Subject: humanoid robot for university labs

Hello,

We equip robotics labs at universities, and they keep asking us for a full-size two-legged humanoid that students can study while it runs. It should have an open frame, with joints and wiring in plain view and within reach of hand tools. We expect to sell about 60 a year. It is a premium research machine, though nobody will pay for looks alone.

It works among furniture made for adults, so it should stand between 1.45 and 1.85 m tall and reach at least 550 mm from shoulder to fingertip. With its arms hanging it must be no wider than 700 mm, to pass lab doors. Please stay under 70 kg. Our motion software expects 27 driven axes in the body, plus two hands.

It has to walk on flat floors, stand on one leg, bow, and hold a squat with its knees at a right angle. Each hand carries 2 kg, with the arm stretched out for some seconds at a time.

Our chargers and bench supplies are 48 V. We want an hour of work on a charge, and a battery that can be changed between classes. The robot needs its own computer, sight and hearing. Its emergency stop must take the power off every joint and finger while the computer goes on recording.

It is used indoors, in dry rooms. For first trials, and between runs, it hangs from a gantry by two shackles with 10 mm pins.

We build with our own assembly shop and the usual contractors: foundries, moulders, sheet-metal and machine shops, gear cutters, printing bureaus, welders and board assemblers.

Regards

**Design reasoning**

## What the poses ask of the joints

I expect about 55 kg, but size the joints on a cautious 60 kg: torso and head 16.5, arms 8.6, pelvis and waist 9, each hip 3.5, each leg below it 9.5. Both hands full add 4 kg.

- **One leg:** the hip must hold up the trunk, 143 mm to one side, and the other leg, 286 mm away: (34 × 0.143 + 13 × 0.286) × 9.81 = 84 N m, or 90 with both payloads.
- **Squat, full hands:** 53 kg stands above the knees, which are 427 × sin 45° = 302 mm ahead of the ankles: 53 / 2 × 9.81 × 0.302 = 78 N m each.
- **Weight on the toe of one foot:** 64 × 9.81 × 0.15 = 94 N m at the ankle.
- **Stretched arm:** the payload gives 2 × 9.81 × 0.53 = 10.4 N m and the arm itself about as much: some 21 N m at the shoulder.

## Where the 27 axes go, and what drives them

Six in each leg, three in the waist, five in each arm and two in the neck make 27.

| Choice | Taken | Rejected, and why |
|---|---|---|
| Last axes | Waist pitch and roll | A sixth axis in each arm: the trunk could then bow only from the hips. The price is a rigid wrist |
| Leg gearing | Two planetary stages, 49:1 in the large drive and 31:1 in the medium | 20:1 gives 1.9 × 20 × 0.94 = 36 N m rated, under half of what one leg needs |
| Ankle | Two drives in the shin, working together through rods | One such drive on the pitch axis peaks at 62 N m; the toe case asks 94 |
| Arm gearing | Strain wave, 100:1, in bodies of 56 and 66 mm | The smaller planetary drive is 84 mm across |
| Links | Milled from solid | Castings: 60 to 120 of each a year don't repay tooling |

Four drive sizes cover everything: 7 large, 8 medium, 4 shoulder and 8 arm drives. Each has a frameless motor, a crossed roller bearing at its output, so that a link can hang on one side, and a driver board in its rear cover.

| Axis | Needed, N m | Rated / peak, N m |
|---|---|---|
| Hip pitch | about 35 each, leaning 45° on two legs | 87.5 / 230 |
| Hip roll; knee | 84 to 90; 78 | 87.5 / 230 |
| Hip yaw | turning only | 22 / 62 |
| Ankle pitch; roll | 94 at the toe; 36 at the edge | 43 / 121; 30 / 85 |
| Waist pitch; roll | about 70; 42 at the ends, arms out (estimates) | 58 / 163; 30 / 85 |
| Waist yaw | turning only | 87.5 / 156, limited to spare the cross |
| Shoulder pitch, roll | about 21 | 18.8 / 52.5 |
| Elbow, arm yaw | 6.5 from the payload, plus forearm and hand | 10 / 36 |
| Forearm roll; neck | small | 10 / 36 |

## Ankles and waist on crosses

Both use the same steel cross, turning on four shoulder screws in dry bushes. At the ankle, two medium drives sit 90 mm apart in the shin. Their 41 mm cranks push rods 298 and 208 mm between centres, down to a heel 40 mm behind the cross. Pushing together they pitch the foot; against each other they roll it.

At peak a rod carries 62 / 0.041 = 1.5 kN with its crank level, and about 4 kN at the far corner of the ankle's travel, where the crank stands steep. Its rod ends take 10 kN. The 11 × 6.8 mm tube of the long rod buckles at π² × 210,000 × 614 / 298² = 14 kN.

The waist pair stands behind the pelvis and works a heel 54 mm behind its cross. The yaw drive sits above.

## Running into the ends of travel

Polyurethane pads stop the knee at 2° past straight and at 127° of bend, and the waist at 46.5° of bow. Hardened pins stop hip yaw both ways, and the elbow just past straight. The other axes have no stops of their own, only the controller's limits, which end with the power. What each axis then strikes, and whether its leads bear it, must be worked out before release, and stops added where needed.

## A torso built round its battery

Two 8 mm side plates, 142 mm apart, join base, tray and deck. A 48 V, 19 Ah pack (0.91 kWh) slides in from behind onto the tray. The finned computer closes the lower front and carries a depth camera, with a lidar below; more cameras sit in the head.

A fall drives current back into the bus. A chopper lays 3.3 ohm across it at 57.6 V and burns 57.6² / 3.3 = 1.0 kW for that moment. The stop button, or the hand-held stop plugged in beside it, drops the contactor and the hands' relay, but not the computer's supply.

## Leads across moving joints

One sleeved trunk per limb carries 48 V and CAN, with splices that give each drive a lead of its own. Trunks cross the waist in free loops of about 375 mm between two pairs of clamps; I estimate that the clamps part by 285 mm at most. The knee lead passes behind the axis, so bending slackens it.

## How the pieces are made

| Pieces | Material | Process and what it asks |
|---|---|---|
| Drive housings, caps, hubs, gear cases | 7075 | Turned and milled; a strain wave gear's register and its bearing seat are cut in one chucking |
| Pelvis, hips, thighs, shins, feet, waist, cranks | 7075 | Milled; inside corners rounded for the cutter |
| Torso base, shoulder mounts, most arm links, rails | 6061 | Milled |
| Torso sides, deck, tray, trunk clamps | 6061 | Laser-cut, then drilled and, except for the clamps, tapped |
| Chest, back and head plates, drive lids | 5052 | Laser-cut, flat |
| Crosses, rods, drive shafts | 42CrMo4 | Milled; tapped tube; turned |
| Head shells, lidar skirt, camera bracket, lamp holders | PA12 | Powder printed, no tooling |
| Soles; stop pads | Rubber; polyurethane of 90 Shore A | Cut from sheet, bonded |
| Driver and power boards | FR4 | Board assembler |

Bought: motors, gear sets, bearings, brakes, rod ends, hands, battery, computer and sensors. The gear sets' mounting sizes must be checked against the supplier's drawing before housings are cut.

## Building and repairing it

Drives are built and closed first; their pins are soldered from behind, in plain view, before the lid goes on. Hip pitch drives go into the pelvis, then the waist with the torso's base, the torso frame, shoulders and head. Legs and arms come as finished units, each held by one ring of output screws. The battery goes in last. To change a knee drive, pull its plug, then take off the shin, the stop block and the flange screws.

## Against the brief

| Target | Verdict |
|---|---|
| 1.45 to 1.85 m tall | Met: 1,650 mm |
| 700 mm wide | Met: about 590 mm over the arm cables |
| 550 mm reach | Met: about 630 mm |
| Under 70 kg | 55 kg estimated, 60 on the cautious budget; to be weighed |
| 27 axes, two hands | Met |
| Held squat | 78 of 87.5 N m with the weight above the knees centred over the ankles, full hands included. A motor holding still can overload one phase: that heat must be worked out and tested |
| One leg | Empty-handed 84 of 87.5 N m, a thin margin on an estimated mass; with both payloads 90 N m is 3% over rated, so only briefly, unless the trunk leans over the standing leg; to be tested |
| 2 kg a hand, arm stretched | Within peak, about a tenth over rated; heating to be tested. The hand's own load limit must come from its supplier |
| Walking, bowing | To be tested, once a gait's torques and speeds are worked out. A full bow with the arms out asks about 70 N m of the waist: within its 163 peak, a fifth over its 58 rated |
| One hour | Enough for an average of 900 W; draw to be tested |
| Battery change | Four screws and two plugs; to be timed |
| Stop | Met by the circuit; to be tested |
| Gantry | The eyes open 20 mm for the 10 mm pins; catching a fall to be tested. Plain eyes with 5 mm rings would have no load rating, so these are forged M8 eyes to DIN 580, good for 140 kg each in a straight pull and 95 kg at 45° in the plane of the ring. A thin shim under each collar turns both rings into one plane, that of the slings |
| 48 V | Met for pack and bus. The 13 cells in series charge to 13 × 4.2 = 54.6 V; whether your chargers end there is still to be asked |
| Dry rooms indoors | Met: outside the drives, steel is plated, blackened or stainless, apart from some plain dowels, and the frame is anodised |
| Computer, sight, hearing | Met: computer, depth cameras, lidar, microphone bar |
| In view, hand tools | Met for links, leads and plugs; the drives are bonded inside |
| Cost | Not costed |

The trade-offs, and what they leave open:

- Only the shoulders have brakes. After a stop the legs fold, so the gantry must be on during trials. In a free run some 55 kg would come down beside whoever reaches for the button on its back, so a hand-held stop comes with each robot, on a 5 m lead, about three times the robot's height. It joins the same circuit through a socket beside the button; unplugged, it leaves the joints without power. One need is still missed: before release, the driver boards must short the leg and waist motors' windings when their supply drops, so that legs and trunk sink slowly. To be worked out are a switch that closes without supply, and the current and heat that it and the windings bear when a joint is stopped at full speed. Until tests on the gantry show how fast it sinks, how it topples and how far off people must stand, the gantry stays on in every run.
- At the ends of bow and lean with loaded arms, the waist runs over its rating and may hold only briefly. How long its windings bear this is unsolved; the controller must end the pose before then.
- At full lean the stop pads leave 41° of the 45° bow; with much twist as well, the controller must limit it to 20° to 38°, depending on the pose.
- The wrist doesn't bend.

One change named above isn't in the model yet: the shorting of the leg and waist motors' windings. Nor are any stops that further axes turn out to need. Of the hand-held stop the model has only the socket and its wire; its box and lead, and the shims under the gantry eyes, aren't drawn and must be ordered besides.

design.py (build123d, millimetres) builds the pieces and their assembly, and ends with product, the parts list, where each made piece names the folder of its shop programs. Its other words: bodies: what moves as one, the first standing still; joins: how the copies of a body hold; joints: a tree, each at 0 in the pose drawn; loops: pins that close a linkage; couples: gears, screws, belts and cables; cables: drawn only; order: each copy with the way it comes from, and how far; show: about six seconds of the product at work; yearly: how many are made in a year; spec: the ratings, loads, sizes and flows of such a product; drives: what moves each axis; tools: tool points with their payload; balances: it walks, flies, swims or balances. Part 1 of 5:

FILE: design.py
"""Open-frame bipedal humanoid: 27 axes and two hands. It faces -y; +x is its left."""

import math
from collections import defaultdict
from functools import cache
from typing import NamedTuple

from build123d import *


# ---- Skeleton, standing straight on z = 0
HEIGHT = 1650
ANKLE_Z, KNEE_Z, HIP_YAW_Z, HIP_ROLL_Z, HIP_PITCH_Z = 70, 497, 766.5, 870, 917
WAIST_Z, WAIST_YAW_Z, TORSO_Z, SHOULDER_Z, NECK_Z = 1036, 1070.5, 1082, 1310, 1403
HIP_X, SHOULDER_X = 143, 212
HANG = 10.3
POSE = {"right hip pitch": 5, "right knee": 6, "right hip yaw": -5, "left ankle pitch": 8, "left hip yaw": 9,
        "left shoulder roll": 3, "right shoulder roll": 3, "left elbow": 3, "right elbow": 5, "neck yaw": 6, "neck pitch": 5}

# ---- Fits and screws
PRESS, SLIP, BOND, BEARING_FIT = 0.02, 0.05, 0.05, 0.008  # on the diameter; ball bearings sit k5 and H7
REGISTER = 0.01  # H6 on h5: what centres a strain wave gear
NIP = 0.15  # caps and hubs stand this far off their seats, so that their screws clamp the bearing's rings
SLEEVE_PLAY, SEAT_PLAY = 0.1, 0.2
LEAD_IN, EDGE = 0.5, 0.3
PILOT = 1  # how deep a hub sits in its link
DOWEL_PROUD, DOWEL_SUNK, DOWEL_ROOM = 3.5, 4.5, 1
THROUGH, SMALL_HOLE = 600, 2.9
PITCH = {2: 0.4, 2.5: 0.45, 3: 0.5, 4: 0.7, 5: 0.8, 6: 1, 8: 1.25}
CLEARANCE = {2: 2.4, 2.5: 2.9, 3: 3.4, 4: 4.5, 5: 5.5, 6: 6.6, 8: 9}
HEAD = {2: 3.8, 2.5: 4.5, 3: 5.5, 4: 7, 5: 8.5, 6: 10, 8: 13}
COUNTERBORE = {2.5: 5, 3: 6.2, 4: 8, 5: 9.5}
COUNTERSINK = 2.24  # times the thread
KEY = {2: 1.5, 2.5: 2, 3: 2.5, 4: 3, 5: 4, 6: 5, 8: 6}
CAP, SUNK, PAN = "ISO4762", "ISO10642", "ISO7045"
INSERT_D, INSERT_L = 4, 4  # heat-set M3


class Pin(NamedTuple):
    """A hardened dowel pin, ISO 8734. Its places lie on the face that it is pressed into, with z pointing out."""

    name: str
    d: float
    length: float
    sunk: float

    def seat(self, places, through=0):
        drill(places, (self.d - PRESS, 0), (self.d - PRESS, -(through or self.sunk + DOWEL_ROOM)))

    def clear(self, places, through=0):
        drill(places, (self.d + SLIP, through or self.length - self.sunk + DOWEL_ROOM), (self.d + SLIP, 0))


FRAME_DOWEL, WAVE_DOWEL = Pin("Frame dowel", 4, 10, 6), Pin("Flexspline dowel", 3, 10, 4 - NIP)
KNEE_DOWEL, YAW_STOP, ELBOW_STOP = Pin("Knee dowel", 5, 18, 9.5), Pin("Hip yaw stop", 6, 12, 6), Pin("Elbow stop", 6, 24, 24)
ARCH_PEG = Pin("Arch peg", 6, 16, 8)
PINS = (FRAME_DOWEL, WAVE_DOWEL, KNEE_DOWEL, YAW_STOP, ELBOW_STOP, ARCH_PEG)
PAD_L, PAD_W, PAD_T, PAD_GAP = 20, 16, 10, 1  # the buffers of knees and waist


# ---- Joint drives
class Motor(NamedTuple):
    od: float
    stack: float
    length: float
    gap_d: float
    bore: float
    rim: float
    rated: float
    peak: float
    rpm: int
    grams: tuple  # stack, windings, rotor


class Planetary(NamedTuple):
    module: float
    sun: int
    planet: int
    ring: int
    first: float  # face widths of the two stages
    second: float
    rated: float
    peak: float
    grams: tuple  # ring, sun, first stage, output stage


class StrainWave(NamedTuple):
    size: int
    od: float
    width: float
    pcd: float
    cup: float  # from the output boss to the circular spline
    pitch_d: float
    boss: float
    bore: float
    boss_t: float
    boss_pcd: float
    nose: float  # the wave generator's hub
    nose_d: float
    rated: float
    peak: float
    grams: tuple  # circular spline, flexspline, wave generator


class Board(NamedTuple):
    name: str
    d: float
    holes: int
    pcd: float
    pin_r: float  # the motor's pins stand on this radius and are soldered into the board
    pin: float
    phases: tuple  # their angles, seen from the cover
    thermistor: tuple
    brake: tuple

    def motor_pins(self):
        return [*((a, self.pin) for a in self.phases), *((a, SIGNAL_PIN) for a in self.thermistor)]

    def all_pins(self):
        return [*self.motor_pins(), *((a, SIGNAL_PIN) for a in self.brake)]


SLOTS, POLES, AIR_GAP, MAGNET_OVER = 18, 20, 0.6, 2
PLANETS, RING_PINS, RING_PIN_D, CARRIER_T, STAGE_T, STAGE_GAP = 3, 6, 2.5, 2.5, 2, 0.3
WAVE_RATIO, WAVE_SCREWS, CLAMP_T, CASE_LIP = 100, 6, 3, 2.6
SKIRT_SCREW_SUNK, HEAD_NOTCH = 0.3, (7, 2.5)  # the housing's spigot is notched for the heads of the circular spline's screws
ROTOR_BEARINGS = {6: ("686", 13), 8: ("688", 16)}
ROTOR_BEARING_W, BEARING_LIP, SEAL_T = 5, 1, 2.5
RETAINER_T, RETAINER_WALL, RETAINER_GAP, RETAINER_GROOVE, RETAINER_ROOM = 0.5, 1.15, 3.5, (0.7, 0.55), 2  # the snap ring of the rotor bearings
SPINDLE_D, SPINDLE_BORE, SPINDLE_SEAT, SPINDLE_GRIP, SHAFT_BORE, SHAFT_SHORT = 2.5, 1.5, 2.52, 6, 3.3, 1
# The rotor's ring has ten poles on its face, so its field cancels on the axis, where the output's magnet is read; that one's is under 4 mT at the rotor's chip.
MAGNET_T, RING_MAGNET, RING_CHIP_R, MAGNET_HOLDER, MAGNET_STEM = 2, (12, 20), 10.5, (4.8, 2.5), 4
SHAFT_FLATS, SHAFT_END = 6, 7  # the hexagons on a planetary drive's shaft, and what they are milled from
BOARD_T, BOARD_ROOM, LID_T, BOARD_BOSS, LID_SCREW_RIM, COVER_CORNER = 1.6, 5.9, 2, 5, 4.5, 2.2
SOCKET_W, SOCKET_L, SOCKET_H, SOCKET_PROUD, PLUG_L, BOOT_L, NOTCH_W = 13.6, 9, 5.4, 1.5, 4, 10, 15
SIGNAL_PIN, TERMINAL_T, TERMINAL_RIM, PIN_PLAY, PIN_PROUD = 1, 2, 0.8, 0.3, 1
BRAKE_L, BRAKE_HUB, BRAKE_DISC, LEAD_GROOVE = 10, 16, 40, (11, 3)
FLANGE_D, FLANGE_T, FLANGE_PCD, FLANGE_SCREWS, FLANGE_NOTCH, FLANGE_CAP = 122, 9, 113, 12, 9, 98
STOP_R, STOP_ANGLE = 54.5, 60  # holes in the flange for the dowels of the knee's stop: at the socket, and to each side of it
COOLING_GROOVES, COOLING_GROOVE, COOLING_PITCH, COOLING_Z = 8, (1, 0.8), 3, -37
FACE_PCD, FACE_SCREWS, WEB_T, WEB_HOLE = 74.5, 6, 6, 53
WAVE_FLANGE_T, RADIAL_Z, SLEEVE_STOP, STOP_COLLAR = 5.5, -22, -11, 3  # a collar on the gear case stops on its sleeve's mouth
LEG_BOARD = Board("Leg driver board", 62, 4, 46, 27.8, 2, (90, 180, 270), (110, 117), ())
ARM_BOARD = Board("Arm driver board", 43, 2, 35, 18.8, 1, (125, 180, 235), (50, 59), (-59, -68))
SOCKET_PINS, SOCKET_PIN_HOLE, SOCKET_PIN_BACK = (4.2, -0.8), 1.8, 5


class Drive:
    """One size of joint drive. Its output face lies on z = 0, the rest below; the socket points along x."""

    def __init__(self, name, body, rear, cover, motor, gears, bearing, bearing_grams, seal, hub, output, shaft, board, bulkhead, brake=False):
        self.name, self.body, self.rear, self.cover, self.motor, self.gears = name, body, rear, cover, motor, gears
        self.bearing, self.bearing_grams, self.seal, self.hub, self.output = bearing, bearing_grams, seal, hub, output
        self.shaft, self.board, self.brake = shaft, board, brake
        self.wave = isinstance(gears, StrainWave)
        self.flanged, self.dowel = body > 90, 3 if self.wave else 5
        self.z_cap, self.z_case = (-6, -9) if self.wave else (-2.5, -6)
        self.z_bearing, self.z_rim = self.z_case - 1, self.z_case - NIP
        self.cap, self.mouth = FLANGE_CAP if self.flanged else body, motor.od + (1 if brake else 0)
        self.z_gears = self.z_bearing - bearing[2]
        if self.wave:
            self.z_hub = self.z_gears
            self.z_spline = self.z_gears - CLAMP_T - gears.cup
            self.z_wall = self.z_spline - gears.width
            self.z_housing, self.z_nose = self.z_wall - bulkhead - 2, self.z_wall - 1  # the housing's spigot
            self.z_input, self.z_lip = self.z_spline - 0.5, self.z_wall - gears.nose - 0.5
            self.ratio, self.efficiency = -WAVE_RATIO, 0.75
        else:
            self.z_hub = self.z_bearing - 3
            self.z_second = self.z_gears - CARRIER_T - STAGE_GAP
            self.z_input = self.z_second - gears.second - STAGE_T - 2 * STAGE_GAP
            self.z_wall = self.z_lip = self.z_input - gears.first - 2 * STAGE_GAP
            self.z_housing = self.z_rim
            self.stage = 1 + gears.ring / gears.sun
            self.ratio, self.efficiency = self.stage**2, 0.94
        self.z_floor = self.z_wall - bulkhead
        self.overhang = (motor.length - motor.stack) / 2
        self.z_stack = self.z_floor - 1 - self.overhang
        self.z_coils = self.z_floor - 1 - motor.length
        self.z_rotor = self.z_stack - motor.stack - MAGNET_OVER
        before, behind = (RETAINER_ROOM, BEARING_LIP) if self.wave else (BEARING_LIP, RETAINER_ROOM)
        self.z_front = self.z_lip - before  # the two rotor bearings
        self.z_boss = min(self.z_front - 2 * ROTOR_BEARING_W - 1 - behind, self.z_rotor + 7.5)
        self.z_back = self.z_boss + behind
        self.z_brake = self.z_coils - 1
        self.z_tail = self.z_brake - BRAKE_L if brake else self.z_rotor
        self.z_magnet, self.z_shaft = self.z_tail - MAGNET_T, self.z_tail + SHAFT_SHORT
        self.z_spindle = self.z_magnet + MAGNET_HOLDER[1]
        self.z_board = min(self.z_magnet - 2, self.z_coils - (2.5 if self.wave else 1))
        self.z_lid = self.z_board - BOARD_T - BOARD_ROOM
        self.z_end = self.z_lid - LID_T
        self.z_rear = self.z_board + (2.5 if self.wave else 4)
        gain = abs(self.ratio) * self.efficiency
        self.rated = round(min(motor.rated * gain, gears.rated), 1)
        self.peak = round(min(motor.peak * gain, gears.peak), 1)
        self.speed = round(motor.rpm * 6 / abs(self.ratio))


LARGE = Drive("Large drive", 96, 96, 85, Motor(85, 18, 29, 63, 51, 2.2, 1.9, 5.3, 3600, (227, 169, 156)), Planetary(1, 12, 30, 72, 3, 10, 100, 230, (142, 2, 82, 254)),
              (50, 80, 13), (157, 113), (58, 66), 58, (8, 5, 38), 8, LEG_BOARD, 2)
MEDIUM = Drive("Medium drive", 84, 84, 71, Motor(70, 10, 20, 51, 40, 2, 0.75, 2.1, 3500, (89, 103, 72)), Planetary(0.8, 15, 27, 69, 3, 5, 36, 80, (90, 2, 46, 110)),
               (40, 65, 10), (93, 67), (47, 54), 47, (6, 4, 30), 8, LEG_BOARD, 2)
# Cup-type strain wave sets: size 17 has a 60 spline with holes on 54 and a 10 bore in its cup, size 14 has 50, 44 and 11
SHOULDER = Drive("Shoulder drive", 66, 62, 62, Motor(50, 8, 16, 35, 26, 1.6, 0.25, 0.7, 4500, (40, 43, 33)),
                 StrainWave(17, 60, 6.5, 54, 21.5, 43.2, 27, 10, 3.5, 19, 2.5, 18.8, 24, 54, (75, 30, 41)), (25, 41, 8), (29, 21), (29, 35), 42, (6, 3, 35), 8, ARM_BOARD, 7.5, brake=True)
ARM = Drive("Arm drive", 56, 56, 56, Motor(46, 8, 16, 32, 23, 1.5, 0.2, 0.56, 4500, (34, 37, 28)),
            StrainWave(14, 50, 6, 44, 18.5, 35.6, 23, 11, 3, 17, 2, 14.6, 10, 36, (44, 18, 25)), (25, 41, 8), (29, 21), (29, 35), 42, (6, 3, 35), 6, ARM_BOARD, 7.5)
DRIVES = (LARGE, MEDIUM, SHOULDER, ARM)

# ---- Crosses, cranks and rods of ankles and waist
CROSS_HALF, CROSS_CORNER, CROSS_T = 14.9, 6, 18
LUG_IN, LUG_OUT, LUG_R, CHEEK_R = 16, 24.5, 12, 13
CHEEK_BACK = 10  # the rods pass behind the shin's cheeks
PIVOT_D, PIVOT_L, PIVOT_SEAT, PIVOT_THREAD, PIVOT_HEAD, PIVOT_HEAD_H, BUSH_D, BUSH_L, BUSH_FLANGE = 8, 10, 6, 5.5, 13, 5.5, 10, 9.5, 15
CRANK_R, CRANK_BOSS, CRANK_STEP, CRANK_LOW, CRANK_T, CRANK_EYE, CRANK_PAD = 41, 50, 4.5, 8.5, 14.5, 10, 2
BALL_D, BALL_W, BALL_NECK, EYE_D, EYE_W, EYE_REACH, EYE_THREAD = 18, 20, 10.5, 24, 8, 36, 20
WASHER_BORE, WASHER_D, WASHER_T = 8.1, 16, 2  # a hardened washer at each end of a ball, within its width; the screw is tightened to 25 N m, 17 kN
ROD_D, ROD_BORE, ROD_START, ROD_THREAD, NUT_T, NUT_AF = 11, 6.8, 22, 18, 4, 13
HEEL_HALF, HEEL_Y, HEEL_R, HEEL_START, PIVOT_WAY = 18, 40, 10, 30, 14
BALL_X = HEEL_HALF + BALL_W / 2
ANKLE_CRANK_REST, WAIST_CRANK_REST = 8, -40  # degrees above level

# ---- Pelvis and waist, from the hip pitch axis
HIP_PITCH_FACE = 82
PELVIS_HALF = HIP_PITCH_FACE + LARGE.z_cap - FLANGE_T
PELVIS_R, PELVIS_TOP, PELVIS_BOTTOM, PELVIS_BACK = 63, 80, -66, 66
PELVIS_TOP_Y, PELVIS_STEP, PELVIS_HOLES = (-30, 42), (58, 1.5), (67, (22, 30))
PELVIS_KEEL = (32, -32, -71)  # the pad underneath: half width, front, face
PELVIS_RAIL, PELVIS_WINDOW, PELVIS_BACK_WINDOW, PELVIS_SHAFT = 63, (52, -50, 64), (28, -50, 40), (42, -20, 32)  # half width, from, to
YOKE_HALF, YOKE_T, YOKE_BOSS, YOKE_SCREW_X, YOKE_SCREW_Y = 61, 7, (35, 28, 5), 54, (-20, 6, 32)
WAIST_YAW_PEAK = 156  # N m: its driver's current limit spares the cross
YOKE_DOWEL_Y = (-7, 19)
YOKE_BACK = 39  # the rod ends pass behind it when the waist leans and bends back
WAIST_TOUCH, WAIST_TONGUE, WAIST_PAD_Y = 46.5, (17, -56), -45  # the fork's tongue meets two pads on the yoke at this bow; half width and end
WAIST_HEEL_Y, WAIST_DISC_R, WAIST_DISC_Z, WAIST_LUG_R, WAIST_CHEEK_R = 54, 33, 22.5, 9, 11
TILT_Y, TILT_Z, TILT_FOOT, TILT_SCREW_X, TILT_SCREW_Z, TILT_DOWEL_Z = 128, -20, (36, 8), 42, (-41, 41), (-31, 31)
TRUNK_D, TRUNK_PITCH, TRUNK_SQUEEZE, TRUNK_CLAMP, TRUNK_CLAMP_Y = 7, 38, 0.5, (114, 8, 13), (144, 124)  # under the torso's base, and on the tilt brackets
TILT_FACE = BALL_X + BALL_W / 2 + CRANK_T

# ---- Hip, from the roll axis
HIP_ROLL_FACE, CARRIER_R, CARRIER_PLATE, CARRIER_RING = -45, 46, 8, 15
CARRIER_WINDOW, CARRIER_CHANNEL = ((-52, 42), (-52, 86), (-10, 63)), (21, 4)
ARCH_R, ARCH_T, ARCH_POCKET, ARCH_EYE, ARCH_BASE = 38, 16, 52, 26, (-97, -85)
ARCH_POCKETS = (((-26, -32), (26, -32), (26, -70)), ((-26, -40), (16, -70), (-26, -70)))
ARCH_SLOT, ARCH_GUSSET, ARCH_BACK, ARCH_PEG_Z = (46, 9, -78), (30, -58), 34, -77
YAW_STOP_R, YAW_GROOVE = 33, (7, 3.5, 47.5)  # wide, deep, degrees each way

# ---- Thigh, from the knee
THIGH_HALF, THIGH_TOP, THIGH_CORNER, THIGH_BAND, KNEE_HALF = 53, 259, 16, 14, 22
KNEE_RING_R, KNEE_SCOOP, WINDOW_R = 62, (9, 64), 6.5  # inside corners rounded for the cutter
THIGH_FRONT = ((THIGH_HALF, THIGH_TOP), (THIGH_HALF, 212, 200), (KNEE_HALF, 66, 40), (KNEE_HALF, -70))
THIGH_SIDE = ((-56, 20), (-64, 70, 60), (-THIGH_HALF, THIGH_TOP - 20), (-THIGH_HALF, THIGH_TOP), (THIGH_HALF, THIGH_TOP), (THIGH_HALF, 205, 80), (-8, 76, 9))
KNEE_TOUCH, KNEE_LUG, KNEE_PAD_Z = (-2, 127), (-40, -83, 2.5), -74  # the shin meets its pads at these bends; the lug's root, tip and land along the shin
KNEE_STOP_R, KNEE_STOP_HALF, KNEE_STOP_T = (43, 63), 37, 17.5  # the block on the drive's flange; its sector in degrees
THIGH_WINDOWS = ((245, 40, 194, 38), (186, 36, 134, 27), (126, 26, 78, 16))  # top, half width, bottom, half width
THIGH_SIDE_WINDOWS = (((-41, 245), (40, 245), (38, 207), (-43, 207)), ((-44, 199), (36, 199), (13, 151), (-47, 151)), ((-48, 143), (9, 143), (-16, 92), (-51, 92)))
THIGH_TIE_HOLES = (4, 130)
COLLAR_T, COLLAR_BOSS, COLLAR_CORNER, COLLAR_SIDE, COLLAR_DOWEL = 8, 90, 43, 48.5, (47, 25)
KNEE_FACE = -KNEE_HALF - FLANGE_T + LARGE.z_cap

# ---- Shin and foot, from the knee and the ankle
SHIN_L = KNEE_Z - ANKLE_Z
SHIN_DRIVES, SHIN_BULGE, SHIN_FRONT, SHIN_FACE = (-135, -225), (50.5, 48), -24, 18
SHIN_BACK = SHIN_FACE + MEDIUM.z_cap + WEB_T
SHIN_PLATE, SHIN_PLATE_TOP, SHIN_PLATE_Y, SHIN_SHOULDER, SHIN_SHELF, SHIN_CROTCH = 16, 16, (-35, 38), (33, 65), -67, 33  # the shoulder's radii
SHIN_EDGE = ((43, -160, 12), (43, -200, 12), (SHIN_BULGE[0], SHIN_DRIVES[1], SHIN_BULGE[1]), (39, -258, 20), (19, 44 - SHIN_L, 9), (LUG_OUT, 34 - SHIN_L, 4), (LUG_OUT, -SHIN_L - CHEEK_R))
SHIN_SIDE_WINDOW = (-16, 8, -197, -163)
SHIN_WINDOWS = ((-274, 30, -326, 22.5), (-335, 21, -386, 14))
SHIN_SLOTS, SHIN_SLOT, SHIN_EYE, SHIN_DIMPLE = (-288, -314, -348, -370), (16, 7), (20, 13), (-84, 6)
FOOT_TOE, FOOT_HEEL, FOOT_HALF, FOOT_HEEL_HALF, FOOT_WAIST, SOLE_T, FOOT_T = -150, 80, 57.5, 52, (43, -8), 4, 13
FOOT_TOP = SOLE_T + FOOT_T - ANKLE_Z
FOOT_POCKETS = ((3, 36, -60, -32), (3, 40, -92, -65), (18, 36, -27, 27), (3, 36, 33, 58))  # x0, x1, y0, y1, and mirrored
FOOT_RIB, FOOT_RIM, FOOT_FLOOR, FOOT_SIDE_HOLES = (72, 6, -97, 4), 7, 3, (-80, -48, -16, 16, 48, 80)
FORK_BASE, FORK_SCREWS, FORK_DOWEL_Y = 12, ((-6, -18), (6, -18), (-6, 18), (6, 18)), (-9, 26)

# ---- Torso, from the underside of its base
TORSO_IN, TORSO_WALL, TORSO_FRONT, TORSO_BACK, TORSO_TOP = 71, 8, -40, 150, 268
TORSO_OUT, TORSO_EDGE = TORSO_IN + TORSO_WALL, TORSO_IN + TORSO_WALL / 2
BASE_T, BASE_FRONT, BASE_WALL, DECK_T, TRAY_Z, SKIN_T = 10, -64, (8, 30, 48), 6, 72, 3
BASE_SCREW_Y, DECK_SCREW_Y, TRAY_Y, TRAY_T, TRAY_SCREW_Y = (-28, 55, 122), (-22, 55, 138), -8, 8, (5, 122)
BASE_DOWEL_Y, MOUNT_DOWEL, NECK_DOWEL = (14, 90), (35, -21), (31.5, 17)
SIDE_WINDOWS = ((-24, 16, 18, 62), (46, 134, 18, 62), (-24, 16, 92, 172), (46, 120, 92, 172), (56, 134, 196, 250))  # y0, y1, z0, z1
BATTERY, BATTERY_PLAY, BATTERY_FLANGE, BATTERY_SCREW_Z = (140, 154, 108), 0.5, 3, (94, 174)
BATTERY_BUTTON, BATTERY_INLET, BATTERY_HANDLE = (-24, 140), (24, 140), (90, 34, 10, 108)  # wide, out, thick, z; all on its rear face
BATTERY_PLUGS = {"Battery plug": ((-44, 172), 21, 10.5, 22), "Converter plug": ((-14, 172), 10, 5.2, 14)}  # XT90 and XT30: place, wide, high, long
PLUG_SUNK, LEAD_WINDOW, BACK_SCREW_Z = 7, (-60, -18, 198, 216), (12, 256)
DUMP, DUMP_AT, DUMP_FOOT, DUMP_HOLES = (66, 48, 24), (0, 92), 3, (35, 37)  # the brake resistor, on top of the deck
RAIL_X, RAIL_W, RAIL_Z, RAIL_ARMS, RAIL_Y, RAIL_T, RAIL_SINK = 110, 8, (-4, 150), (24, 143), 30, 12, 7
MOUNT_FLANGE, MOUNT_T, MOUNT_SCREW, MOUNT_R, MOUNT_STEP, MOUNT_PAD, EYE_X = 80, 8, 33, 36.5, (38, 44), (30, 52), 132
SHOULDER_PITCH_FACE, BRACKET_FACE, BRACKET_NECK, BRACKET_WALL, LINK_R = 160, 47, 18, 3.5, 23
MOUNT_END, BRACKET_RING = SHOULDER_PITCH_FACE + SLEEVE_STOP, (19, BRACKET_FACE + SLEEVE_STOP)
LIFT_EYE = (36, 20, 20, 6)  # DIN 580, M8: outside, inside, collar, collar's height
PC_W, PC_Z, PC_FACE, PC_LID, PC_CASE, PC_SCREW_Z = 162, (31, 166), -62, 10, (132, 74, -12), (39, 158)
FAN_Z, FAN_D, FAN_BORE, FAN_DEPTH, FAN_HUB, FAN_BLADES, FINS, FAN_EYES = 106, 90, 80, 14, 28, 11, 60, (106, 11, 5)
CAMERA, CAMERA_Z, CAMERA_PLATE, CAMERA_SCREW_X = (124, 29, 27), 147, 4, 47.5
MIC_BAR, MIC_Z, MIC_SCREW_X = (106, 10), 92, 49
LIDAR_D, LIDAR_BASE, LIDAR_DOME, LIDAR_L, LIDAR_Z, LIDAR_PCD = 62, 24, 48, 60, 10, 44
SKIRT_T, SKIRT_HALF, SKIRT_LOW, SKIRT_SCREWS = 5, (68, 42, 46), -55, ((-61, 6), (-61, 23), (61, 6), (61, 23))
SKIRT_SWEEP, SKIRT_LIP, SKIRT_BEND = 20, 9, (-22, -36)  # the lip stands forward and passes the pelvis in a bow
CHEST_Z, CHEST_SCREW_Z = (170, 262), (178, 254)
AMPLIFIER, AMPLIFIER_AT, AUDIO_BOARD, AUDIO_AT = (72, 80, 19), (24, 213), (68, 54), (25, 201)
AMPLIFIER_BOARD = (64, 229, 240)  # wide, from, to
AMPLIFIER_JACK, AMPLIFIER_JACK_X, AMPLIFIER_LID_SCREW = (13, 8, 12), -2, 5  # the socket on its top; the lid's screws, from its corners
ADAPTER, ADAPTER_AT = (44, 62), (-38, 213)
PENDANT, PENDANT_AT, PENDANT_SLANT = (78, 10, 2), (-50, 170), -70
LAMP_AT, LAMP_SLANT, LAMP_HOLDER, LAMP_STRIP = (72, 207), 45, (76, 18, 5.5), (46, 10, 2)
POWER_BOARD, POWER_AT, POWER_HOLES, STANDOFF_L = (124, 86), (0, 99), (114, 76), 8
POWER_PORTS = {"battery": (0, 36), "left arm": (51, 15), "right arm": (-51, 15), "waist": (0, 3), "resistor": (50, -8), "converter": (52, -20), "stop": (-50, -20), "computer": (40, -36),
               "left hand": (20, -36), "right hand": (-20, -36), "bus": (0, -36), "coil": (-40, -36)}
POWER_LOW_PORTS = {"left leg": (31, 15), "right leg": (-31, 15), "pelvis": (0, 15)}  # under the board
POWER_FUSES = {"left leg": (26, 27), "right leg": (-26, 27), "pelvis": (0, 27)}  # the pegs of their holders
STOP_Z, CONTACTOR_AT, CONVERTER_AT, IMU_AT = 228, (-38, 82), (34, 78), (57, -38)
STOP_SOCKET_X, STOP_SOCKET_D, STOP_SOCKET_L = 36, 12, 14  # for the hand-held stop, beside the button

# ---- Arm, from the shoulder roll axis
ARM_YAW_Z, ELBOW_Z, ELBOW_FACE, FOREARM_Z, HAND_Z = -60, -202, 34, -350, -456
LINK_T, LINK_WAIST = 8, 36
SLEEVE_Z, SLEEVE_FLATS, SLEEVE_D, SLEEVE_FLOOR, SLEEVE_WINDOW = (ARM_YAW_Z + SLEEVE_STOP, -150), 61, 64, -144, (20, 56, -115)
SLEEVE_HOLES = (6, (-78, -146.5))
ELBOW_CRANK = (12, 32.5, -163, -167)
ELBOW_RING, STEM, STEM_HOLE_Z, CUP_D, CUP_BAND, CUP_Z = (-8, ELBOW_FACE + SLEEVE_STOP), (16, 24), -243, 61, (64, 24), (-262, -266, FOREARM_Z - SLEEVE_STOP)
CUP_SEAM = (62, 20)  # a step round the cup: diameter above it, height over the rim
ELBOW_NOSE, ELBOW_STOP_AT = (12, 10, 37.5), (10.4, 33.4)  # the nose on the ring meets the stop 4 degrees past straight
SPAR_DISC, SPAR_FOOT, SPAR_X, SPAR_HALF, SPAR_SLOT, SPAR_MIDDLE = 7, 11, (-14, 5), 9, (56, 7), -398
HAND_SPIGOT, HAND_FLANGE, HAND_SCREW_Z, KEY_WAY = (28, 7), (42, 7), 4, 4.5
HAND_BOX, HAND_BOARD, HAND_BOARD_STAND, HAND_BOX_SCREWS, HAND_PLUG = (15, 20, 74), (74, 16), 2, 65, (10, 5.2, 7)  # beside the post

# ---- Hand, from its flange; the left palm faces -x
PALM_ROWS = ((-7, 1, 19, 20), (-25, 3, 18, 30), (-44, 4, 17, 36), (-63, 6, 14, 38), (-82, 8, 11, 38))  # z, middle x, half thickness, half width
KNUCKLE_X, FINGER_W, FINGER_T, TONGUE, FINGER_PIN = 8, 16, 15, 6, 3
FINGERS = {"index": (-28, -90), "middle": (-9.5, -96), "ring": (9.5, -93), "little": (28, -90)}
FINGER_L, FINGER_LEAN, TIP_L, TIP_LEAN = 40, 10, 42, 32
THUMB_ROOT, THUMB_WAY, THUMB_BOOT, THUMB_L, THUMB_TIP = (-1, -17, -27), (-0.45, -0.55, -0.7), 44, 24, 16
THUMB_SLOT, THUMB_SLOT_Z, THUMB_SLOT_DEPTH = (19, 5), -13, 1.5

# ---- Neck and head, from the neck's output face and the pitch axis
NECK_REACH, NECK_FLANGE, NECK_SCREW, NECK_SLEEVE, NECK_WINDOW = 59, (72, 6), 29, 62, (18, 11, 31)
HEAD_Z = NECK_Z + NECK_REACH
HEAD_ROWS = ((-39, 14, -96, -70), (-34, 31, -111, -49), (-18, 55, -123, -16), (8, 72, -129, 22), (45, 81, -131, 44), (86, 84, -132, 52),
             (126, 81, -127, 48), (153, 70, -115, 36), (173, 50, -94, 14), (184, 26, -68, -12), (HEIGHT - HEAD_Z, 6, -46, -34))  # z, half width, front, back
HEAD_WALL, HEAD_SEAM, HEAD_FULL = 2.5, -20, 2.5
FACE = ((-68, 130, 34), (68, 130, 34), (72, 24, 90), (42, -30, 42), (-42, -30, 42), (-72, 24, 90))
EAR, THROAT = (-52, -27, 60, 118), ((-66, -60), (-66, -16, 16), (-30, 2, 20), (-6, 38, 20), (70, 44), (70, -60))
HEAD_PLATE_Y, HEAD_PLATE_HALF, HEAD_PLATE_Z, HEAD_ARM_Z = -58, 56, (-14, 138), (8, 28, 48)
HEAD_TAB, HEAD_TAB_SCREWS, HEAD_BOSSES = (42, 58, 128, 8), ((49, 68), (49, 118)), ((53, 158), (70, 50))
HEAD_CAMERA, HEAD_CAMERA_Z, HEAD_LENS_Z = (104, 25, 26), 22, 47
HEAD_BOARDS = {"Mouth board": (76, 20, -3), "Sensor board": (62, 20, 90), "Brow board": (62, 10, 126)}  # wide, high, z


# ---- Sketching and drilling
ADD, CUT, KEEP = Mode.ADD, Mode.SUBTRACT, Mode.INTERSECT
X, Y, Z = Vector(1, 0, 0), Vector(0, 1, 0), Vector(0, 0, 1)


def sin(degrees):
    return math.sin(math.radians(degrees))


def cos(degrees):
    return math.cos(math.radians(degrees))


def swung(u, v, angle):
    """A corner of a sketch, turned about its origin."""
    return u * cos(angle) - v * sin(angle), u * sin(angle) + v * cos(angle)


def front(y):
    """Sketch plane with x across and z up; it extrudes toward -y."""
    return Plane.XZ.offset(-y)


def side(x):
    return Plane.YZ.offset(x)


def level(z):
    return Plane.XY.offset(z)


def frame(origin, z=Z, x=None):
    z = Vector(z).normalized()
    return Location(Plane(origin, x_dir=x or (X if abs(z.X) < 1e-6 else Z if abs(z.Z) < 1e-6 else Y.cross(z)), z_dir=z))


def around(count, diameter, z=0, start=0, way=Z):
    return [Rot(0, 0, start + 360 * k / count) * frame((diameter / 2, 0, z), way) for k in range(count)]


def both_sides(half):
    """A half outline and its mirror image."""
    return [*half, *((-c[0], *c[1:]) for c in reversed(half))]


def outline(corners):
    """A face through corners (u, v), (u, v, radius) or (u, v, -chamfer)."""
    points, ends, edges = [Vector(*c[:2]) for c in corners], [], []
    for k, corner in enumerate(corners):
        p, size = points[k], corner[2] if len(corner) > 2 else 0
        a, b = (points[k - 1] - p).normalized(), (points[(k + 1) % len(points)] - p).normalized()
        half = a.get_angle(b) / 2
        back = size * cos(half) / sin(half) if size > 0 else -size
        ends.append((p + a * back, p + (a + b).normalized() * size * (1 / sin(half) - 1) if size > 0 else None, p + b * back))
    for k, (start, middle, end) in enumerate(ends):
        if (start - ends[k - 1][2]).length > 1e-6:
            edges.append(Edge.make_line(ends[k - 1][2], start))
        if (end - start).length > 1e-6:
            edges.append(Edge.make_line(start, end) if middle is None else Edge.make_three_point_arc(start, middle, end))
    return Face(Wire(edges))


def shape(*corners, radius=0, mode=ADD):
    add(outline([(*c, radius) if len(c) == 2 else c for c in corners]), mode=mode)


def span(u0, u1, v0, v1, radius=0, mode=ADD):
    shape((u0, v0), (u1, v0), (u1, v1), (u0, v1), radius=radius, mode=mode)


def dot(u, v, radius, mode=ADD):
    with Locations((u, v)):
        Circle(radius, mode=mode)


def blend(sketch, radius):
    """Rounds the inside corners of a sketch's outline for the cutter."""
    face, hollow = sketch.faces()[0], []
    for vertex in face.outer_wire().vertices():
        p = Vector(vertex)
        a, b = [e % 0 if (e @ 0 - p).length < 1e-5 else -(e % 1) for e in face.edges() if min((e @ 0 - p).length, (e @ 1 - p).length) < 1e-5]
        if (a + b).length > 0.05 and not face.is_inside(p + (a + b).normalized() * 0.1):
            hollow.append(vertex)
    fillet(hollow, radius)


def spun(*profile):
    """A profile of (diameter, z) corners, turned about z."""
    return Solid.revolve(Plane.XZ * outline([(c[0] / 2, *c[1:]) for c in profile]), 360, Axis.Z)


def turned(*profile, mode=ADD):
    add(spun(*profile), mode=mode)


def disc(d, z0, z1, mode=ADD):
    with Locations((0, 0, (z0 + z1) / 2)):
        Cylinder(d / 2, abs(z1 - z0), mode=mode)


def block(x0, x1, y0, y1, z0, z1, mode=ADD):
    with Locations(((x0 + x1) / 2, (y0 + y1) / 2, (z0 + z1) / 2)):
        Box(abs(x1 - x0), abs(y1 - y0), abs(z1 - z0), mode=mode)


def drill(places, *steps):
    """Holes whose wall runs through the given (diameter, z), from the top down."""
    with Locations(*places):
        turned((0, steps[0][1]), *steps, (0, steps[-1][1]), mode=CUT)


def seat(place, d, depth, lead=LEAD_IN):
    """A bore with a lead-in, from z = 0 down."""
    drill([place], (d + 2 * lead, 0), (d, -lead), (d, -depth))


class Screws(NamedTuple):
    """Screws of one size. Each place is the face under the head, or the top of a sunk head, with z pointing out; the thread starts grip below it."""

    kind: str
    size: float
    length: float
    grip: float
    places: list

    def at(self, *places):
        return self._replace(places=[a * b for a in places for b in self.places])

    def clear(self, sink=0):
        d, sunk = CLEARANCE[self.size], COUNTERSINK * self.size
        if self.kind == SUNK:
            drill(self.places, (sunk + 2 * (sink + 0.2), sink + 0.2), (d, (d - sunk) / 2), (d, -self.grip - 0.2))
        elif sink:
            drill(self.places, (COUNTERBORE[self.size], sink), (COUNTERBORE[self.size], 0), (d, 0), (d, -self.grip - 0.2))
        else:
            drill(self.places, (d, 0), (d, -self.grip - 0.2))

    def tap(self, through=0):
        pitch = PITCH[self.size]
        if through:
            drill(self.places, (self.size, -self.grip), (self.size, -self.grip - through))
        else:
            end = -self.length - 1.5 * pitch
            drill(self.places, (self.size, -self.grip), (self.size, end), (self.size - pitch, end), (self.size - pitch, end - 1.6 * pitch))

    def threads(self, depth=None):
        """The tapped holes of a bought part."""
        end = self.grip + depth if depth else self.length + 1.5 * PITCH[self.size]
        return [{"male": False, "d": self.size, "pitch": PITCH[self.size], "from": point(p, -self.grip), "to": point(p, -end)} for p in self.places]


def numbers(vector):
    return [round(v, 4) + 0.0 for v in vector]


def point(place, z=0):
    return numbers((place * Pos(0, 0, z)).position)


def way(place, direction=Z):
    return (place * Pos(Vector(direction))).position - place.position


# ---- Standard parts
@cache
def make_screw(kind, size, length):
    tip, head = 0.12 * size, HEAD[size]
    shank = [(size, -length, -tip), (0, -length)]
    with BuildPart() as screw:
        if kind == SUNK:
            top, key = 0, KEY[size] * 0.8
            turned((0, 0), (COUNTERSINK * size, 0), (size, (1 - COUNTERSINK) * size / 2), *shank)
        elif kind == PAN:
            top, key = 0.8 * size, KEY[size]
            turned((0, top), (2 * size, top, -0.3 * size), (2 * size, 0), (size, 0), *shank)
        else:
            top, key = size, KEY[size]
            turned((0, top), (head, top, -0.1 * size), (head, 0), (size, 0), *shank)
        with BuildSketch(level(top)):
            if kind == PAN:
                Rectangle(key * 1.3, key / 3)
                Rectangle(key / 3, key * 1.3)
            else:
                RegularPolygon(key / 2, 6, major_radius=False)
        extrude(amount=-0.5 * size, mode=CUT)
    return screw.part


@cache
def make_ring(inner, outer, height):
    """Bearing rings, magnets and pins."""
    with BuildPart() as ring:
        disc(outer, 0, height)
        if inner:
            disc(inner, 0, height, CUT)
    return ring.part


@cache
def make_pin(pin):
    with BuildPart() as dowel:
        turned((0, pin.length), (pin.d, pin.length, -pin.d / 10), (pin.d, 0, -pin.d / 10), (0, 0))
    return dowel.part


@cache
def make_hexagon(flats, bore, height):
    """Nuts and standoffs."""
    with BuildPart() as nut:
        with BuildSketch():
            RegularPolygon(flats / 2, 6, major_radius=False)
            Circle(bore / 2, mode=CUT)
        extrude(amount=height)
    return nut.part


@cache
def make_insert():
    with BuildPart() as insert:
        disc(INSERT_D, -INSERT_L, 0)
        disc(3, -INSERT_L, 0, CUT)
    return insert.part


@cache
def make_ball_bearing_ring(bore, inner):
    outside = ROTOR_BEARINGS[bore][1]
    race = bore + (outside - bore) / 3
    with BuildPart() as ring:
        if inner:
            turned((bore, 0, -EDGE), (race, 0), (race, ROTOR_BEARING_W), (bore, ROTOR_BEARING_W, -EDGE))
        else:
            turned((race + 0.1, EDGE), (outside - 2.4, EDGE), (outside - 2.4, 0), (outside, 0, -EDGE), (outside, ROTOR_BEARING_W, -EDGE),
                   (outside - 2.4, ROTOR_BEARING_W), (outside - 2.4, ROTOR_BEARING_W - EDGE), (race + 0.1, ROTOR_BEARING_W - EDGE))
    return ring.part


# ---- Joint drives: screw patterns
def cap_screws(m):
    count, start = (WAVE_SCREWS, 0) if m.wave else (12, 0) if m.flanged else (3, 30)
    return Screws(SUNK, 3, 10, m.z_cap - m.z_rim, around(count, (m.body + m.bearing[1]) / 2 - 1.5 * m.wave, m.z_cap, start))


def spline_screws(m):
    """From behind, through the circular spline into the gear case."""
    return Screws(CAP, 3, 12, m.gears.width, around(WAVE_SCREWS, m.gears.pcd, m.z_wall, way=-Z))


def skirt_screws(m):
    """Through the gear case's skirt into the housing, which takes only the motor's torque."""
    reach = m.body / 2 - SKIRT_SCREW_SUNK
    return Screws(SUNK, 3, 8, reach - m.gears.od / 2, [Rot(0, 0, a) * frame((reach, 0, (m.z_nose + m.z_floor) / 2), X) for a in range(30, 360, 120)])


def hub_screws(m):
    if m.wave:
        length, floor = 20, m.z_hub - CLAMP_T
        seat_z = floor - m.gears.boss_t + length
        return Screws(CAP, 3, length, seat_z - floor, around(WAVE_SCREWS, m.gears.boss_pcd, seat_z, 30))
    return Screws(CAP, 3, 12, -3.5 - m.z_hub, around(m.output[0] // 2, m.output[2] - 19 if m.flanged else 15, -3.5, 0 if m.flanged else 30))


def cover_screws(m):
    if m.wave:
        return Screws(PAN, 2, 16, m.z_rear - m.z_end, around(4, (m.rear + m.motor.od) / 2, m.z_end, 45, -Z))
    return Screws(CAP, 2.5, 8, 3, around(8, m.rear - (5.5 if m.flanged else 7), m.z_rear - 3, 22.5, -Z))


def lid_screws(m):
    """A planetary drive's lid has screws of its own."""
    return Screws(SUNK, 2, 6, LID_T, around(m.board.holes, m.cover - 2 * LID_SCREW_RIM, m.z_end, 180 / m.board.holes, -Z))


def board_screws(m):
    return Screws(PAN, 2, 6, BOARD_T, around(m.board.holes, m.board.pcd, m.z_board, 180 / m.board.holes))


def output_screws(m, grip=None):
    """From a link into the drive's output."""
    count, size, pcd = m.output
    grip = grip or (8 if m is MEDIUM else 7)
    if m.wave:
        return Screws(CAP, size, grip + 5, grip, around(count, pcd, grip))
    return Screws(CAP, size, 25, grip - m.z_hub, around(count, pcd, grip, 22.5 if m.flanged else 0))


def crank_screws():
    """Sunk deep, so that the long rod passes over their heads."""
    return output_screws(MEDIUM, CRANK_LOW - MEDIUM.output[1])._replace(length=20)


def dowels(m):
    """Two pins carry the hub's torque into the link; a planetary drive's reach down into its output stage."""
    return around(2, m.output[2], 0, 90)


def wave_dowels(m):
    """Two more carry a flexspline's torque through the clamp disc into the hub."""
    return around(2, m.gears.boss_pcd, m.z_hub + NIP, way=-Z)


def stop_holes():
    return [Rot(0, 0, s * STOP_ANGLE) * Pos(STOP_R, 0, LARGE.z_cap - FLANGE_T) for s in (1, 0, -1)]


def dowel_foot(m):
    return -DOWEL_SUNK + (0 if m.wave else m.z_hub)


def flange_screws():
    """The large drive on its link."""
    return Screws(CAP, 4, 12, FLANGE_T / 2, around(FLANGE_SCREWS, FLANGE_PCD, LARGE.z_cap - FLANGE_T / 2, 15))


def face_screws():
    """The medium drive behind a web."""
    return Screws(SUNK, 4, 16, WEB_T + MEDIUM.z_cap - MEDIUM.z_rim, around(FACE_SCREWS, FACE_PCD, MEDIUM.z_cap + WEB_T))


def radial_screws(m, outside, angles=(30, 150, 210, 330)):
    """A shoulder or arm drive in its sleeve."""
    return Screws(SUNK, 3, 8, (outside - m.body) / 2, [Rot(0, 0, a) * frame((outside / 2, 0, RADIAL_Z), X) for a in angles])


def take_output(m, place, thick, screws=None):
    """Pilot recess, dowel holes and screw holes of a link on a drive's hub."""
    screws = screws or output_screws(m)
    grip = screws.places[0].position.Z
    seat(place * frame((0, 0, -PILOT), -Z), m.hub + SLIP, PILOT, EDGE)
    drill([place * p for p in dowels(m)], (m.dowel + SLIP, DOWEL_PROUD + DOWEL_ROOM), (m.dowel + SLIP, EDGE), (m.dowel + SLIP + 2 * EDGE, 0))
    screws._replace(grip=grip).at(place).clear(max(thick - grip, 0))


def take_flange(place, depth, through=0):
    """Bore and tapped holes for a large drive."""
    seat(place * Pos(0, 0, LARGE.z_cap - FLANGE_T), LARGE.body + SEAT_PLAY, depth)
    flange_screws().at(place).tap(through)


def take_face(place):
    """Holes of the web in front of a medium drive."""
    drill([place], (WEB_HOLE, MEDIUM.z_cap + WEB_T), (WEB_HOLE, MEDIUM.z_cap))
    face_screws()._replace(grip=WEB_T).at(place).clear()


def ring_pins(m):
    return around(RING_PINS, m.bearing[1] - RING_PIN_D - 2 * LEAD_IN, m.z_wall)


# ---- Joint drives: made pieces
def housing_profile(m):
    """The housing as turned: outside and gear room. Behind a strain wave gear, its spigot and the rotor bearings' seat are cut together."""
    rim, recess, back = [(m.body, m.z_housing, -LEAD_IN)], m.cap + SEAT_PLAY, m.z_cap - FLANGE_T
    if m.wave:
        bearing, nose, spigot = ROTOR_BEARINGS[m.shaft][1], m.gears.nose_d + 2, m.gears.od - REGISTER
        room = [(0, m.z_back), (bearing, m.z_back), (bearing, m.z_lip, -EDGE), (nose, m.z_lip), (nose, m.z_nose), (spigot, m.z_nose, -LEAD_IN), (spigot, m.z_housing)]
    else:
        room = [(0, m.z_wall), (m.bearing[1], m.z_wall), (m.bearing[1], m.z_housing, -LEAD_IN)]
    step = [(m.body, m.z_stack, -EDGE), (m.rear, m.z_stack)] if m.rear < m.body else []
    if m.flanged:
        rim = [(recess, m.z_rim), (recess, m.z_cap, -EDGE), (FLANGE_D, m.z_cap, -1), (FLANGE_D, back, -LEAD_IN), (m.body, back)]
    return [*room, *rim, *step, (m.rear, m.z_rear, -LEAD_IN), (0, m.z_rear)]


def retainer_groove(m):
    """Its diameter, and its two sides."""
    wide = RETAINER_GROOVE[1]
    return ROTOR_BEARINGS[m.shaft][1] + RETAINER_GROOVE[0], *((m.z_front + wide, m.z_front) if m.wave else (m.z_back, m.z_back - wide))


def cooling_grooves(m):
    wide, deep = COOLING_GROOVE
    return [(m.body - 2 * deep, z := COOLING_Z - k * COOLING_PITCH, z - wide) for k in range(COOLING_GROOVES if m.flanged else 0)]


@cache
def make_housing(m):
    outside = ROTOR_BEARINGS[m.shaft][1]
    boss, coils, stator = outside + 4, m.motor.od - m.motor.rim, m.motor.od + BOND
    with BuildPart() as housing:
        turned(*housing_profile(m))
        turned((boss, m.z_floor), (coils, m.z_floor), (coils, m.z_stack), (stator, m.z_stack), (stator, m.z_rear), (0, m.z_rear), (0, m.z_boss), (boss, m.z_boss), mode=CUT)
        seat(frame((0, 0, m.z_rear), -Z), m.mouth + BOND, m.z_brake - m.z_rear if m.brake else 1)
        if m.wave:
            with BuildSketch(level(m.z_nose)):
                with PolarLocations(m.gears.pcd / 2 + HEAD_NOTCH[0] / 2, WAVE_SCREWS):
                    SlotCenterToCenter(HEAD_NOTCH[0], HEAD_NOTCH[0])
            extrude(amount=-HEAD_NOTCH[1], mode=CUT)
            skirt_screws(m).tap()
        else:
            seat(frame((0, 0, m.z_boss), -Z), outside, m.z_front - m.z_boss, EDGE)
            cap_screws(m).tap()
        disc(*retainer_groove(m), CUT)
        disc(outside - 2.4, m.z_lip, m.z_boss, CUT)
        for floor, top, low in cooling_grooves(m):
            turned((floor, top), (m.body, top), (m.body, low), (floor, low), mode=CUT)
        if m.flanged:
            with BuildSketch(level(m.z_cap)):
                with PolarLocations(FLANGE_PCD / 2 + FLANGE_NOTCH / 2, FLANGE_SCREWS, 15):
                    SlotCenterToCenter(FLANGE_NOTCH, FLANGE_NOTCH)
            extrude(amount=-FLANGE_T / 2, mode=CUT)
            flange_screws().clear()
            KNEE_DOWEL.clear(stop_holes(), FLANGE_T)
        cover_screws(m).tap()
        if m is MEDIUM:
            face_screws().tap()
        if m.brake:  # the motor's leads pass the brake in a groove
            with Locations((LEAD_GROOVE[0] / 2 - LEAD_GROOVE[1] - m.motor.od / 2, 0)):
                disc(LEAD_GROOVE[0], m.z_rear, m.z_stack - m.motor.stack, CUT)
        if not m.wave:
            drill(ring_pins(m), (RING_PIN_D + 0.1, 0), (RING_PIN_D + 0.1, m.z_floor - m.z_wall))
    return housing.part

def gear_case_profile(m):
    """One bore centres the circular spline and the housing; it is cut together with the output bearing's seat."""
    cup, lip, collar = m.gears.pitch_d + 2, m.z_gears - CASE_LIP, m.body + STOP_COLLAR
    return [(m.bearing[1], m.z_rim, -EDGE), (collar, m.z_rim, -EDGE), (collar, SLEEVE_STOP, -EDGE), (m.body, SLEEVE_STOP), (m.body, m.z_housing, -LEAD_IN),
            (m.gears.od, m.z_housing, -LEAD_IN), (m.gears.od, m.z_spline), (cup, m.z_spline), (cup, lip, -1), (m.seal[1], lip), (m.seal[1], m.z_gears), (m.bearing[1], m.z_gears)]


@cache
def make_gear_case(m):
    with BuildPart() as case:
        turned(*gear_case_profile(m))
        cap_screws(m).tap()
        spline_screws(m).tap()
        skirt_screws(m).clear(SKIRT_SCREW_SUNK)
        radial_screws(m, m.body + 5, range(30, 360, 60)).tap()
    return case.part


def cap_profile(m):
    """Its spigot presses on the output bearing's outer ring."""
    rim = [(m.cap, m.z_cap, -LEAD_IN), (m.cap, m.z_case, -EDGE)]
    return [(m.seal[1], m.z_cap, -EDGE), *rim, (m.bearing[1] - SLIP, m.z_case), (m.bearing[1] - SLIP, m.z_bearing, -EDGE), (m.seal[1], m.z_bearing)]


@cache
def make_cap(m):
    with BuildPart() as cap:
        turned(*cap_profile(m))
        cap_screws(m)._replace(grip=m.z_cap - m.z_case).clear()
        if m is MEDIUM:
            face_screws()._replace(kind=CAP).clear()
    return cap.part


def hub_profile(m):
    bore, track, foot = m.bearing[0], m.seal[0], m.z_hub + NIP
    if m.wave:
        spigot, end = m.gears.bore - REGISTER, m.z_hub - CLAMP_T - m.gears.boss_t + 0.5
        return [(0, 0), (m.hub, 0, -EDGE), (m.hub, -WAVE_FLANGE_T, -EDGE), (track, -WAVE_FLANGE_T), (track, m.z_bearing, -EDGE), (bore, m.z_bearing), (bore, foot, -EDGE),
                (spigot, foot), (spigot, end, -EDGE), (0, end)]
    return [(0, 0), (m.hub, 0, -EDGE), (m.hub, m.z_bearing, -EDGE), (bore, m.z_bearing), (bore, foot, -EDGE), (0, foot)]


def spindle_top(m):
    return math.floor(hub_profile(m)[-1][1]) + SPINDLE_GRIP


@cache
def make_hub(m):
    screws, outputs = hub_screws(m), output_screws(m)
    with BuildPart() as hub:
        turned(*hub_profile(m))
        screws.clear(-screws.places[0].position.Z)
        if m.wave:
            outputs.tap(WAVE_FLANGE_T)
            WAVE_DOWEL.seat(wave_dowels(m))
        else:
            outputs.clear()
        drill(dowels(m), (m.dowel - PRESS, 0), (m.dowel - PRESS, -WAVE_FLANGE_T if m.wave else m.z_hub))
        disc(SPINDLE_SEAT, 0, spindle_top(m) - SPINDLE_GRIP, CUT)
    return hub.part


@cache
def make_clamp_disc(m):
    with BuildPart() as clamp:
        with BuildSketch():
            Circle(m.seal[0] / 2)
            Circle(m.gears.bore / 2 + 0.15, mode=CUT)
            with PolarLocations(m.gears.boss_pcd / 2, WAVE_SCREWS, 30):
                Circle(CLEARANCE[3] / 2, mode=CUT)
            with PolarLocations(m.gears.boss_pcd / 2, 2):
                Circle((WAVE_DOWEL.d + SLIP) / 2, mode=CUT)
        extrude(amount=CLAMP_T)
    return clamp.part


def shaft_hexagons(m):
    """From each end to its shoulder: the sun's and the rotor cup's."""
    return [] if m.wave else [(m.z_input, m.z_input - m.gears.first), (m.z_shaft, m.z_boss - 0.5)]


def shaft_profile(m):
    d, collar = m.shaft + BEARING_FIT, (m.z_front - ROTOR_BEARING_W, m.z_back + ROTOR_BEARING_W)
    nose, tail = [[(SHAFT_END, end, -EDGE), (SHAFT_END, root), (d, root, -0.2)] for end, root in shaft_hexagons(m)] or [[(d, end, -EDGE)] for end in (m.z_input, m.z_shaft)]
    return [(SHAFT_BORE, m.z_input), *nose, (d, collar[0]), (m.shaft + 2, collar[0]), (m.shaft + 2, collar[1]), (d, collar[1]), *reversed(tail), (SHAFT_BORE, m.z_shaft)]


def hexagon_bore(z0, z1):
    with BuildSketch(level(z0)) as section:
        RegularPolygon((SHAFT_FLATS + BOND) / 2, 6, major_radius=False)
    extrude(section.sketch, amount=z1 - z0, mode=CUT)


@cache
def make_shaft(m):
    with BuildPart() as shaft:
        turned(*shaft_profile(m))
        for end, root in shaft_hexagons(m):
            with BuildSketch(level(end)):
                Circle(m.shaft)
                RegularPolygon(SHAFT_FLATS / 2, 6, major_radius=False, mode=CUT)
            extrude(amount=root - end, mode=CUT)
    return shaft.part


def magnet_spigot(m, bore):
    """Centres the ring magnet on the last piece of the rotor."""
    return [(RING_MAGNET[0] - BOND, m.z_tail), (RING_MAGNET[0] - BOND, m.z_magnet, -EDGE), (bore, m.z_magnet)]


def rotor_cup_profile(m):
    drum, top, bore = m.motor.bore - BOND, m.z_stack + MAGNET_OVER, m.shaft - PRESS if m.wave else SHAFT_FLATS
    end = [(bore, m.z_rotor)] if m.brake else magnet_spigot(m, bore)
    return [(bore, m.z_boss - 0.5, -EDGE), (drum - 2.4, m.z_boss - 0.5), (drum - 2.4, top + 0.8), (drum + 2, top + 0.8), (drum + 2, top), (drum, top), (drum, m.z_rotor, -EDGE), *end]


@cache
def make_rotor_cup(m):
    with BuildPart() as cup:
        turned(*rotor_cup_profile(m))
        if not m.wave:
            hexagon_bore(m.z_magnet, m.z_boss)
    return cup.part


def cover_room(m):
    """The bore round the board, and the height of the ribs that it lies on."""
    return m.motor.od - (2 if m.wave else 3), m.z_board - BOARD_T


def cover_profile(m):
    """The cover as turned: its outside, its spigot and the board's room."""
    (room, board), bore = cover_room(m), m.board.pcd - BOARD_BOSS - 2
    spigot = [(m.mouth, m.z_rear), (m.mouth, m.z_rear + 1, -EDGE), (room, m.z_rear + 1)]
    step = [] if m.wave else [(m.cover, m.z_rear - 3), (m.rear, m.z_rear - 3, -EDGE)]
    return [(bore, m.z_lid), (m.cover, m.z_lid, -EDGE), *step, (m.rear, m.z_rear, -EDGE), *spigot, (room, board), (bore, board)]


@cache
def make_cover(m):
    """A ring whose ribs carry the board. It is open behind, so the motor's pins are guided into the board by sight and soldered before the lid goes on."""
    room, board = cover_room(m)
    with BuildPart() as cover:
        turned(*cover_profile(m))
        block(m.board.d / 2 - SOCKET_L, m.body, -NOTCH_W / 2, NOTCH_W / 2, m.z_lid, board + EDGE, CUT)
        if m.wave:  # the socket's way in
            with BuildSketch(level(board)):
                span(0, m.mouth / 2 + SOCKET_PROUD, -NOTCH_W / 2, NOTCH_W / 2, COVER_CORNER)
            extrude(amount=m.z_rear + 1 - board, mode=CUT)
        with BuildSketch(level(m.z_lid)) as pocket:
            Circle(room / 2)
            with PolarLocations(m.board.pcd / 2, m.board.holes, 180 / m.board.holes):
                Circle(BOARD_BOSS / 2, mode=CUT)
                Rectangle(room, BOARD_BOSS, align=(Align.MIN, Align.CENTER), mode=CUT)
            fillet([v for v in pocket.vertices() if abs(Vector(v).length - room / 2) < 1e-4 and abs(v.Y) > 1], COVER_CORNER)
        extrude(amount=board - m.z_lid, mode=CUT)
        if not m.wave:
            lid_screws(m).tap(BOARD_ROOM)
        board_screws(m).tap(BOARD_ROOM)
        cover_screws(m).clear()
    return cover.part


@cache
def make_lid(m):
    with BuildPart() as lid:
        disc(m.cover, m.z_end, m.z_lid)
        (cover_screws(m) if m.wave else lid_screws(m)).clear()
    return lid.part


@cache
def make_driver_board(board):
    with BuildPart() as plate:
        with BuildSketch():
            Circle(board.d / 2)
            with PolarLocations(board.pcd / 2, board.holes, 180 / board.holes):
                Circle(1.1, mode=CUT)
            for angle, pin in board.all_pins():
                dot(board.pin_r * cos(angle), board.pin_r * sin(angle), (pin + PIN_PLAY) / 2, CUT)
            for y in SOCKET_PINS:
                dot(board.d / 2 - SOCKET_PIN_BACK, y, SOCKET_PIN_HOLE / 2, CUT)
        extrude(amount=BOARD_T)
    return plate.part


# ---- Joint drives: bought pieces
@cache
def make_stator_stack(m):
    with BuildPart() as stack:
        with BuildSketch(level(m.z_stack)):
            Circle(m.motor.od / 2)
            Circle(m.motor.gap_d / 2, mode=CUT)
            with PolarLocations(m.motor.gap_d / 2, SLOTS):
                Rectangle(2.4, 1.2, mode=CUT)
        extrude(amount=-m.motor.stack)
    return stack.part


def pin_place(m, angle):
    return Rot(0, 0, -angle) * Pos(m.board.pin_r, 0)


def solder_pin(m, d, root):
    """Its point finds the board's hole, and stands through it."""
    tip = m.z_board - BOARD_T - PIN_PROUD
    turned((0, root), (d, root), (d, tip, -0.3 * d), (0, tip))


@cache
def make_windings(m):
    """Phases and thermistor end on pins in the potting, or in tails where a brake lies between them and the board."""
    outer, inner, low = m.motor.od - 2 * m.motor.rim, m.motor.gap_d + 2.6, m.z_stack - m.motor.stack
    with BuildPart() as coils:
        for root, end in ((m.z_stack, m.z_stack + m.overhang), (low, low - m.overhang)):
            turned((inner, root), (outer, root), (outer, end, -0.3 * m.overhang), (inner, end, -0.3 * m.overhang))
            with Locations(*around(SLOTS, (outer + inner) / 2, end)):
                Box(outer - inner, 1, 1.5 * m.overhang, mode=CUT)
        for angle, pin in [] if m.brake else m.board.motor_pins():
            half = pin / 2 + TERMINAL_RIM
            with Locations(pin_place(m, angle)):
                block(-half, max(half, inner / 2 + TERMINAL_T - m.board.pin_r), -half, half, m.z_coils, m.z_coils + TERMINAL_T)
                solder_pin(m, pin, m.z_coils)
    return coils.part


@cache
def make_rotor(m):
    outer = m.motor.gap_d / 2 - AIR_GAP
    with BuildPart() as rotor:
        with BuildSketch(level(m.z_rotor)):
            Circle(outer)
            Circle(m.motor.bore / 2, mode=CUT)
            with PolarLocations(outer, POLES):
                Rectangle(outer - m.motor.bore / 2, 0.5, mode=CUT)
        extrude(amount=m.motor.stack + 2 * MAGNET_OVER)
    return rotor.part


@cache
def make_crossed_ring(m, inner):
    bore, outside, width = m.bearing
    rollers, h = (bore + outside) / 2 - 0.6, 0.26 * width
    top, mid, low = m.z_bearing, m.z_bearing - width / 2, m.z_gears
    with BuildPart() as ring:
        if inner:
            turned((bore, low, -EDGE), (rollers - 0.5, low), (rollers - 0.5, mid - h), (rollers, mid - h), (rollers + 2 * h, mid), (rollers, mid + h), (rollers - 0.5, mid + h),
                   (rollers - 0.5, top), (bore, top, -EDGE))
        else:
            turned((rollers + 0.1, low), (outside, low, -LEAD_IN), (outside, top, -LEAD_IN), (rollers + 0.1, top), (rollers + 0.1, mid + h), (rollers + 0.1 + 2 * h, mid), (rollers + 0.1, mid - h))
    return ring.part


@cache
def make_seal(m):
    inner, outer, low = m.seal[0], m.seal[1], m.z_cap - EDGE - SEAL_T
    with BuildPart() as seal:
        turned((outer, m.z_cap - EDGE), (outer, low), (outer - 1.6, low), (outer - 1.6, low + 1.4), (inner + 0.8, low + 0.4), (inner, low + 0.4), (inner, low + 1), (inner + 2, m.z_cap - EDGE))
    return seal.part


@cache
def make_ring_gear(m):
    with BuildPart() as ring:
        pitch_d = m.gears.ring * m.gears.module
        turned((pitch_d, m.z_gears), (m.bearing[1] - BOND, m.z_gears), (m.bearing[1] - BOND, m.z_wall, -EDGE), (pitch_d, m.z_wall))
        with Locations(*ring_pins(m)):
            disc(RING_PIN_D, 0, m.z_floor - m.z_wall)
    return ring.part


def planets(m, top, width):
    g = m.gears
    with Locations(*around(PLANETS, (g.sun + g.planet) * g.module, top)):
        disc(0.3 * g.planet * g.module, STAGE_GAP, 0)
        disc(g.planet * g.module - 0.1, 0, -width)


@cache
def make_sun(m):
    with BuildPart() as sun:
        disc(m.gears.sun * m.gears.module - 0.1, m.z_input, m.z_input - m.gears.first)
        hexagon_bore(m.z_wall, m.z_input)
    return sun.part
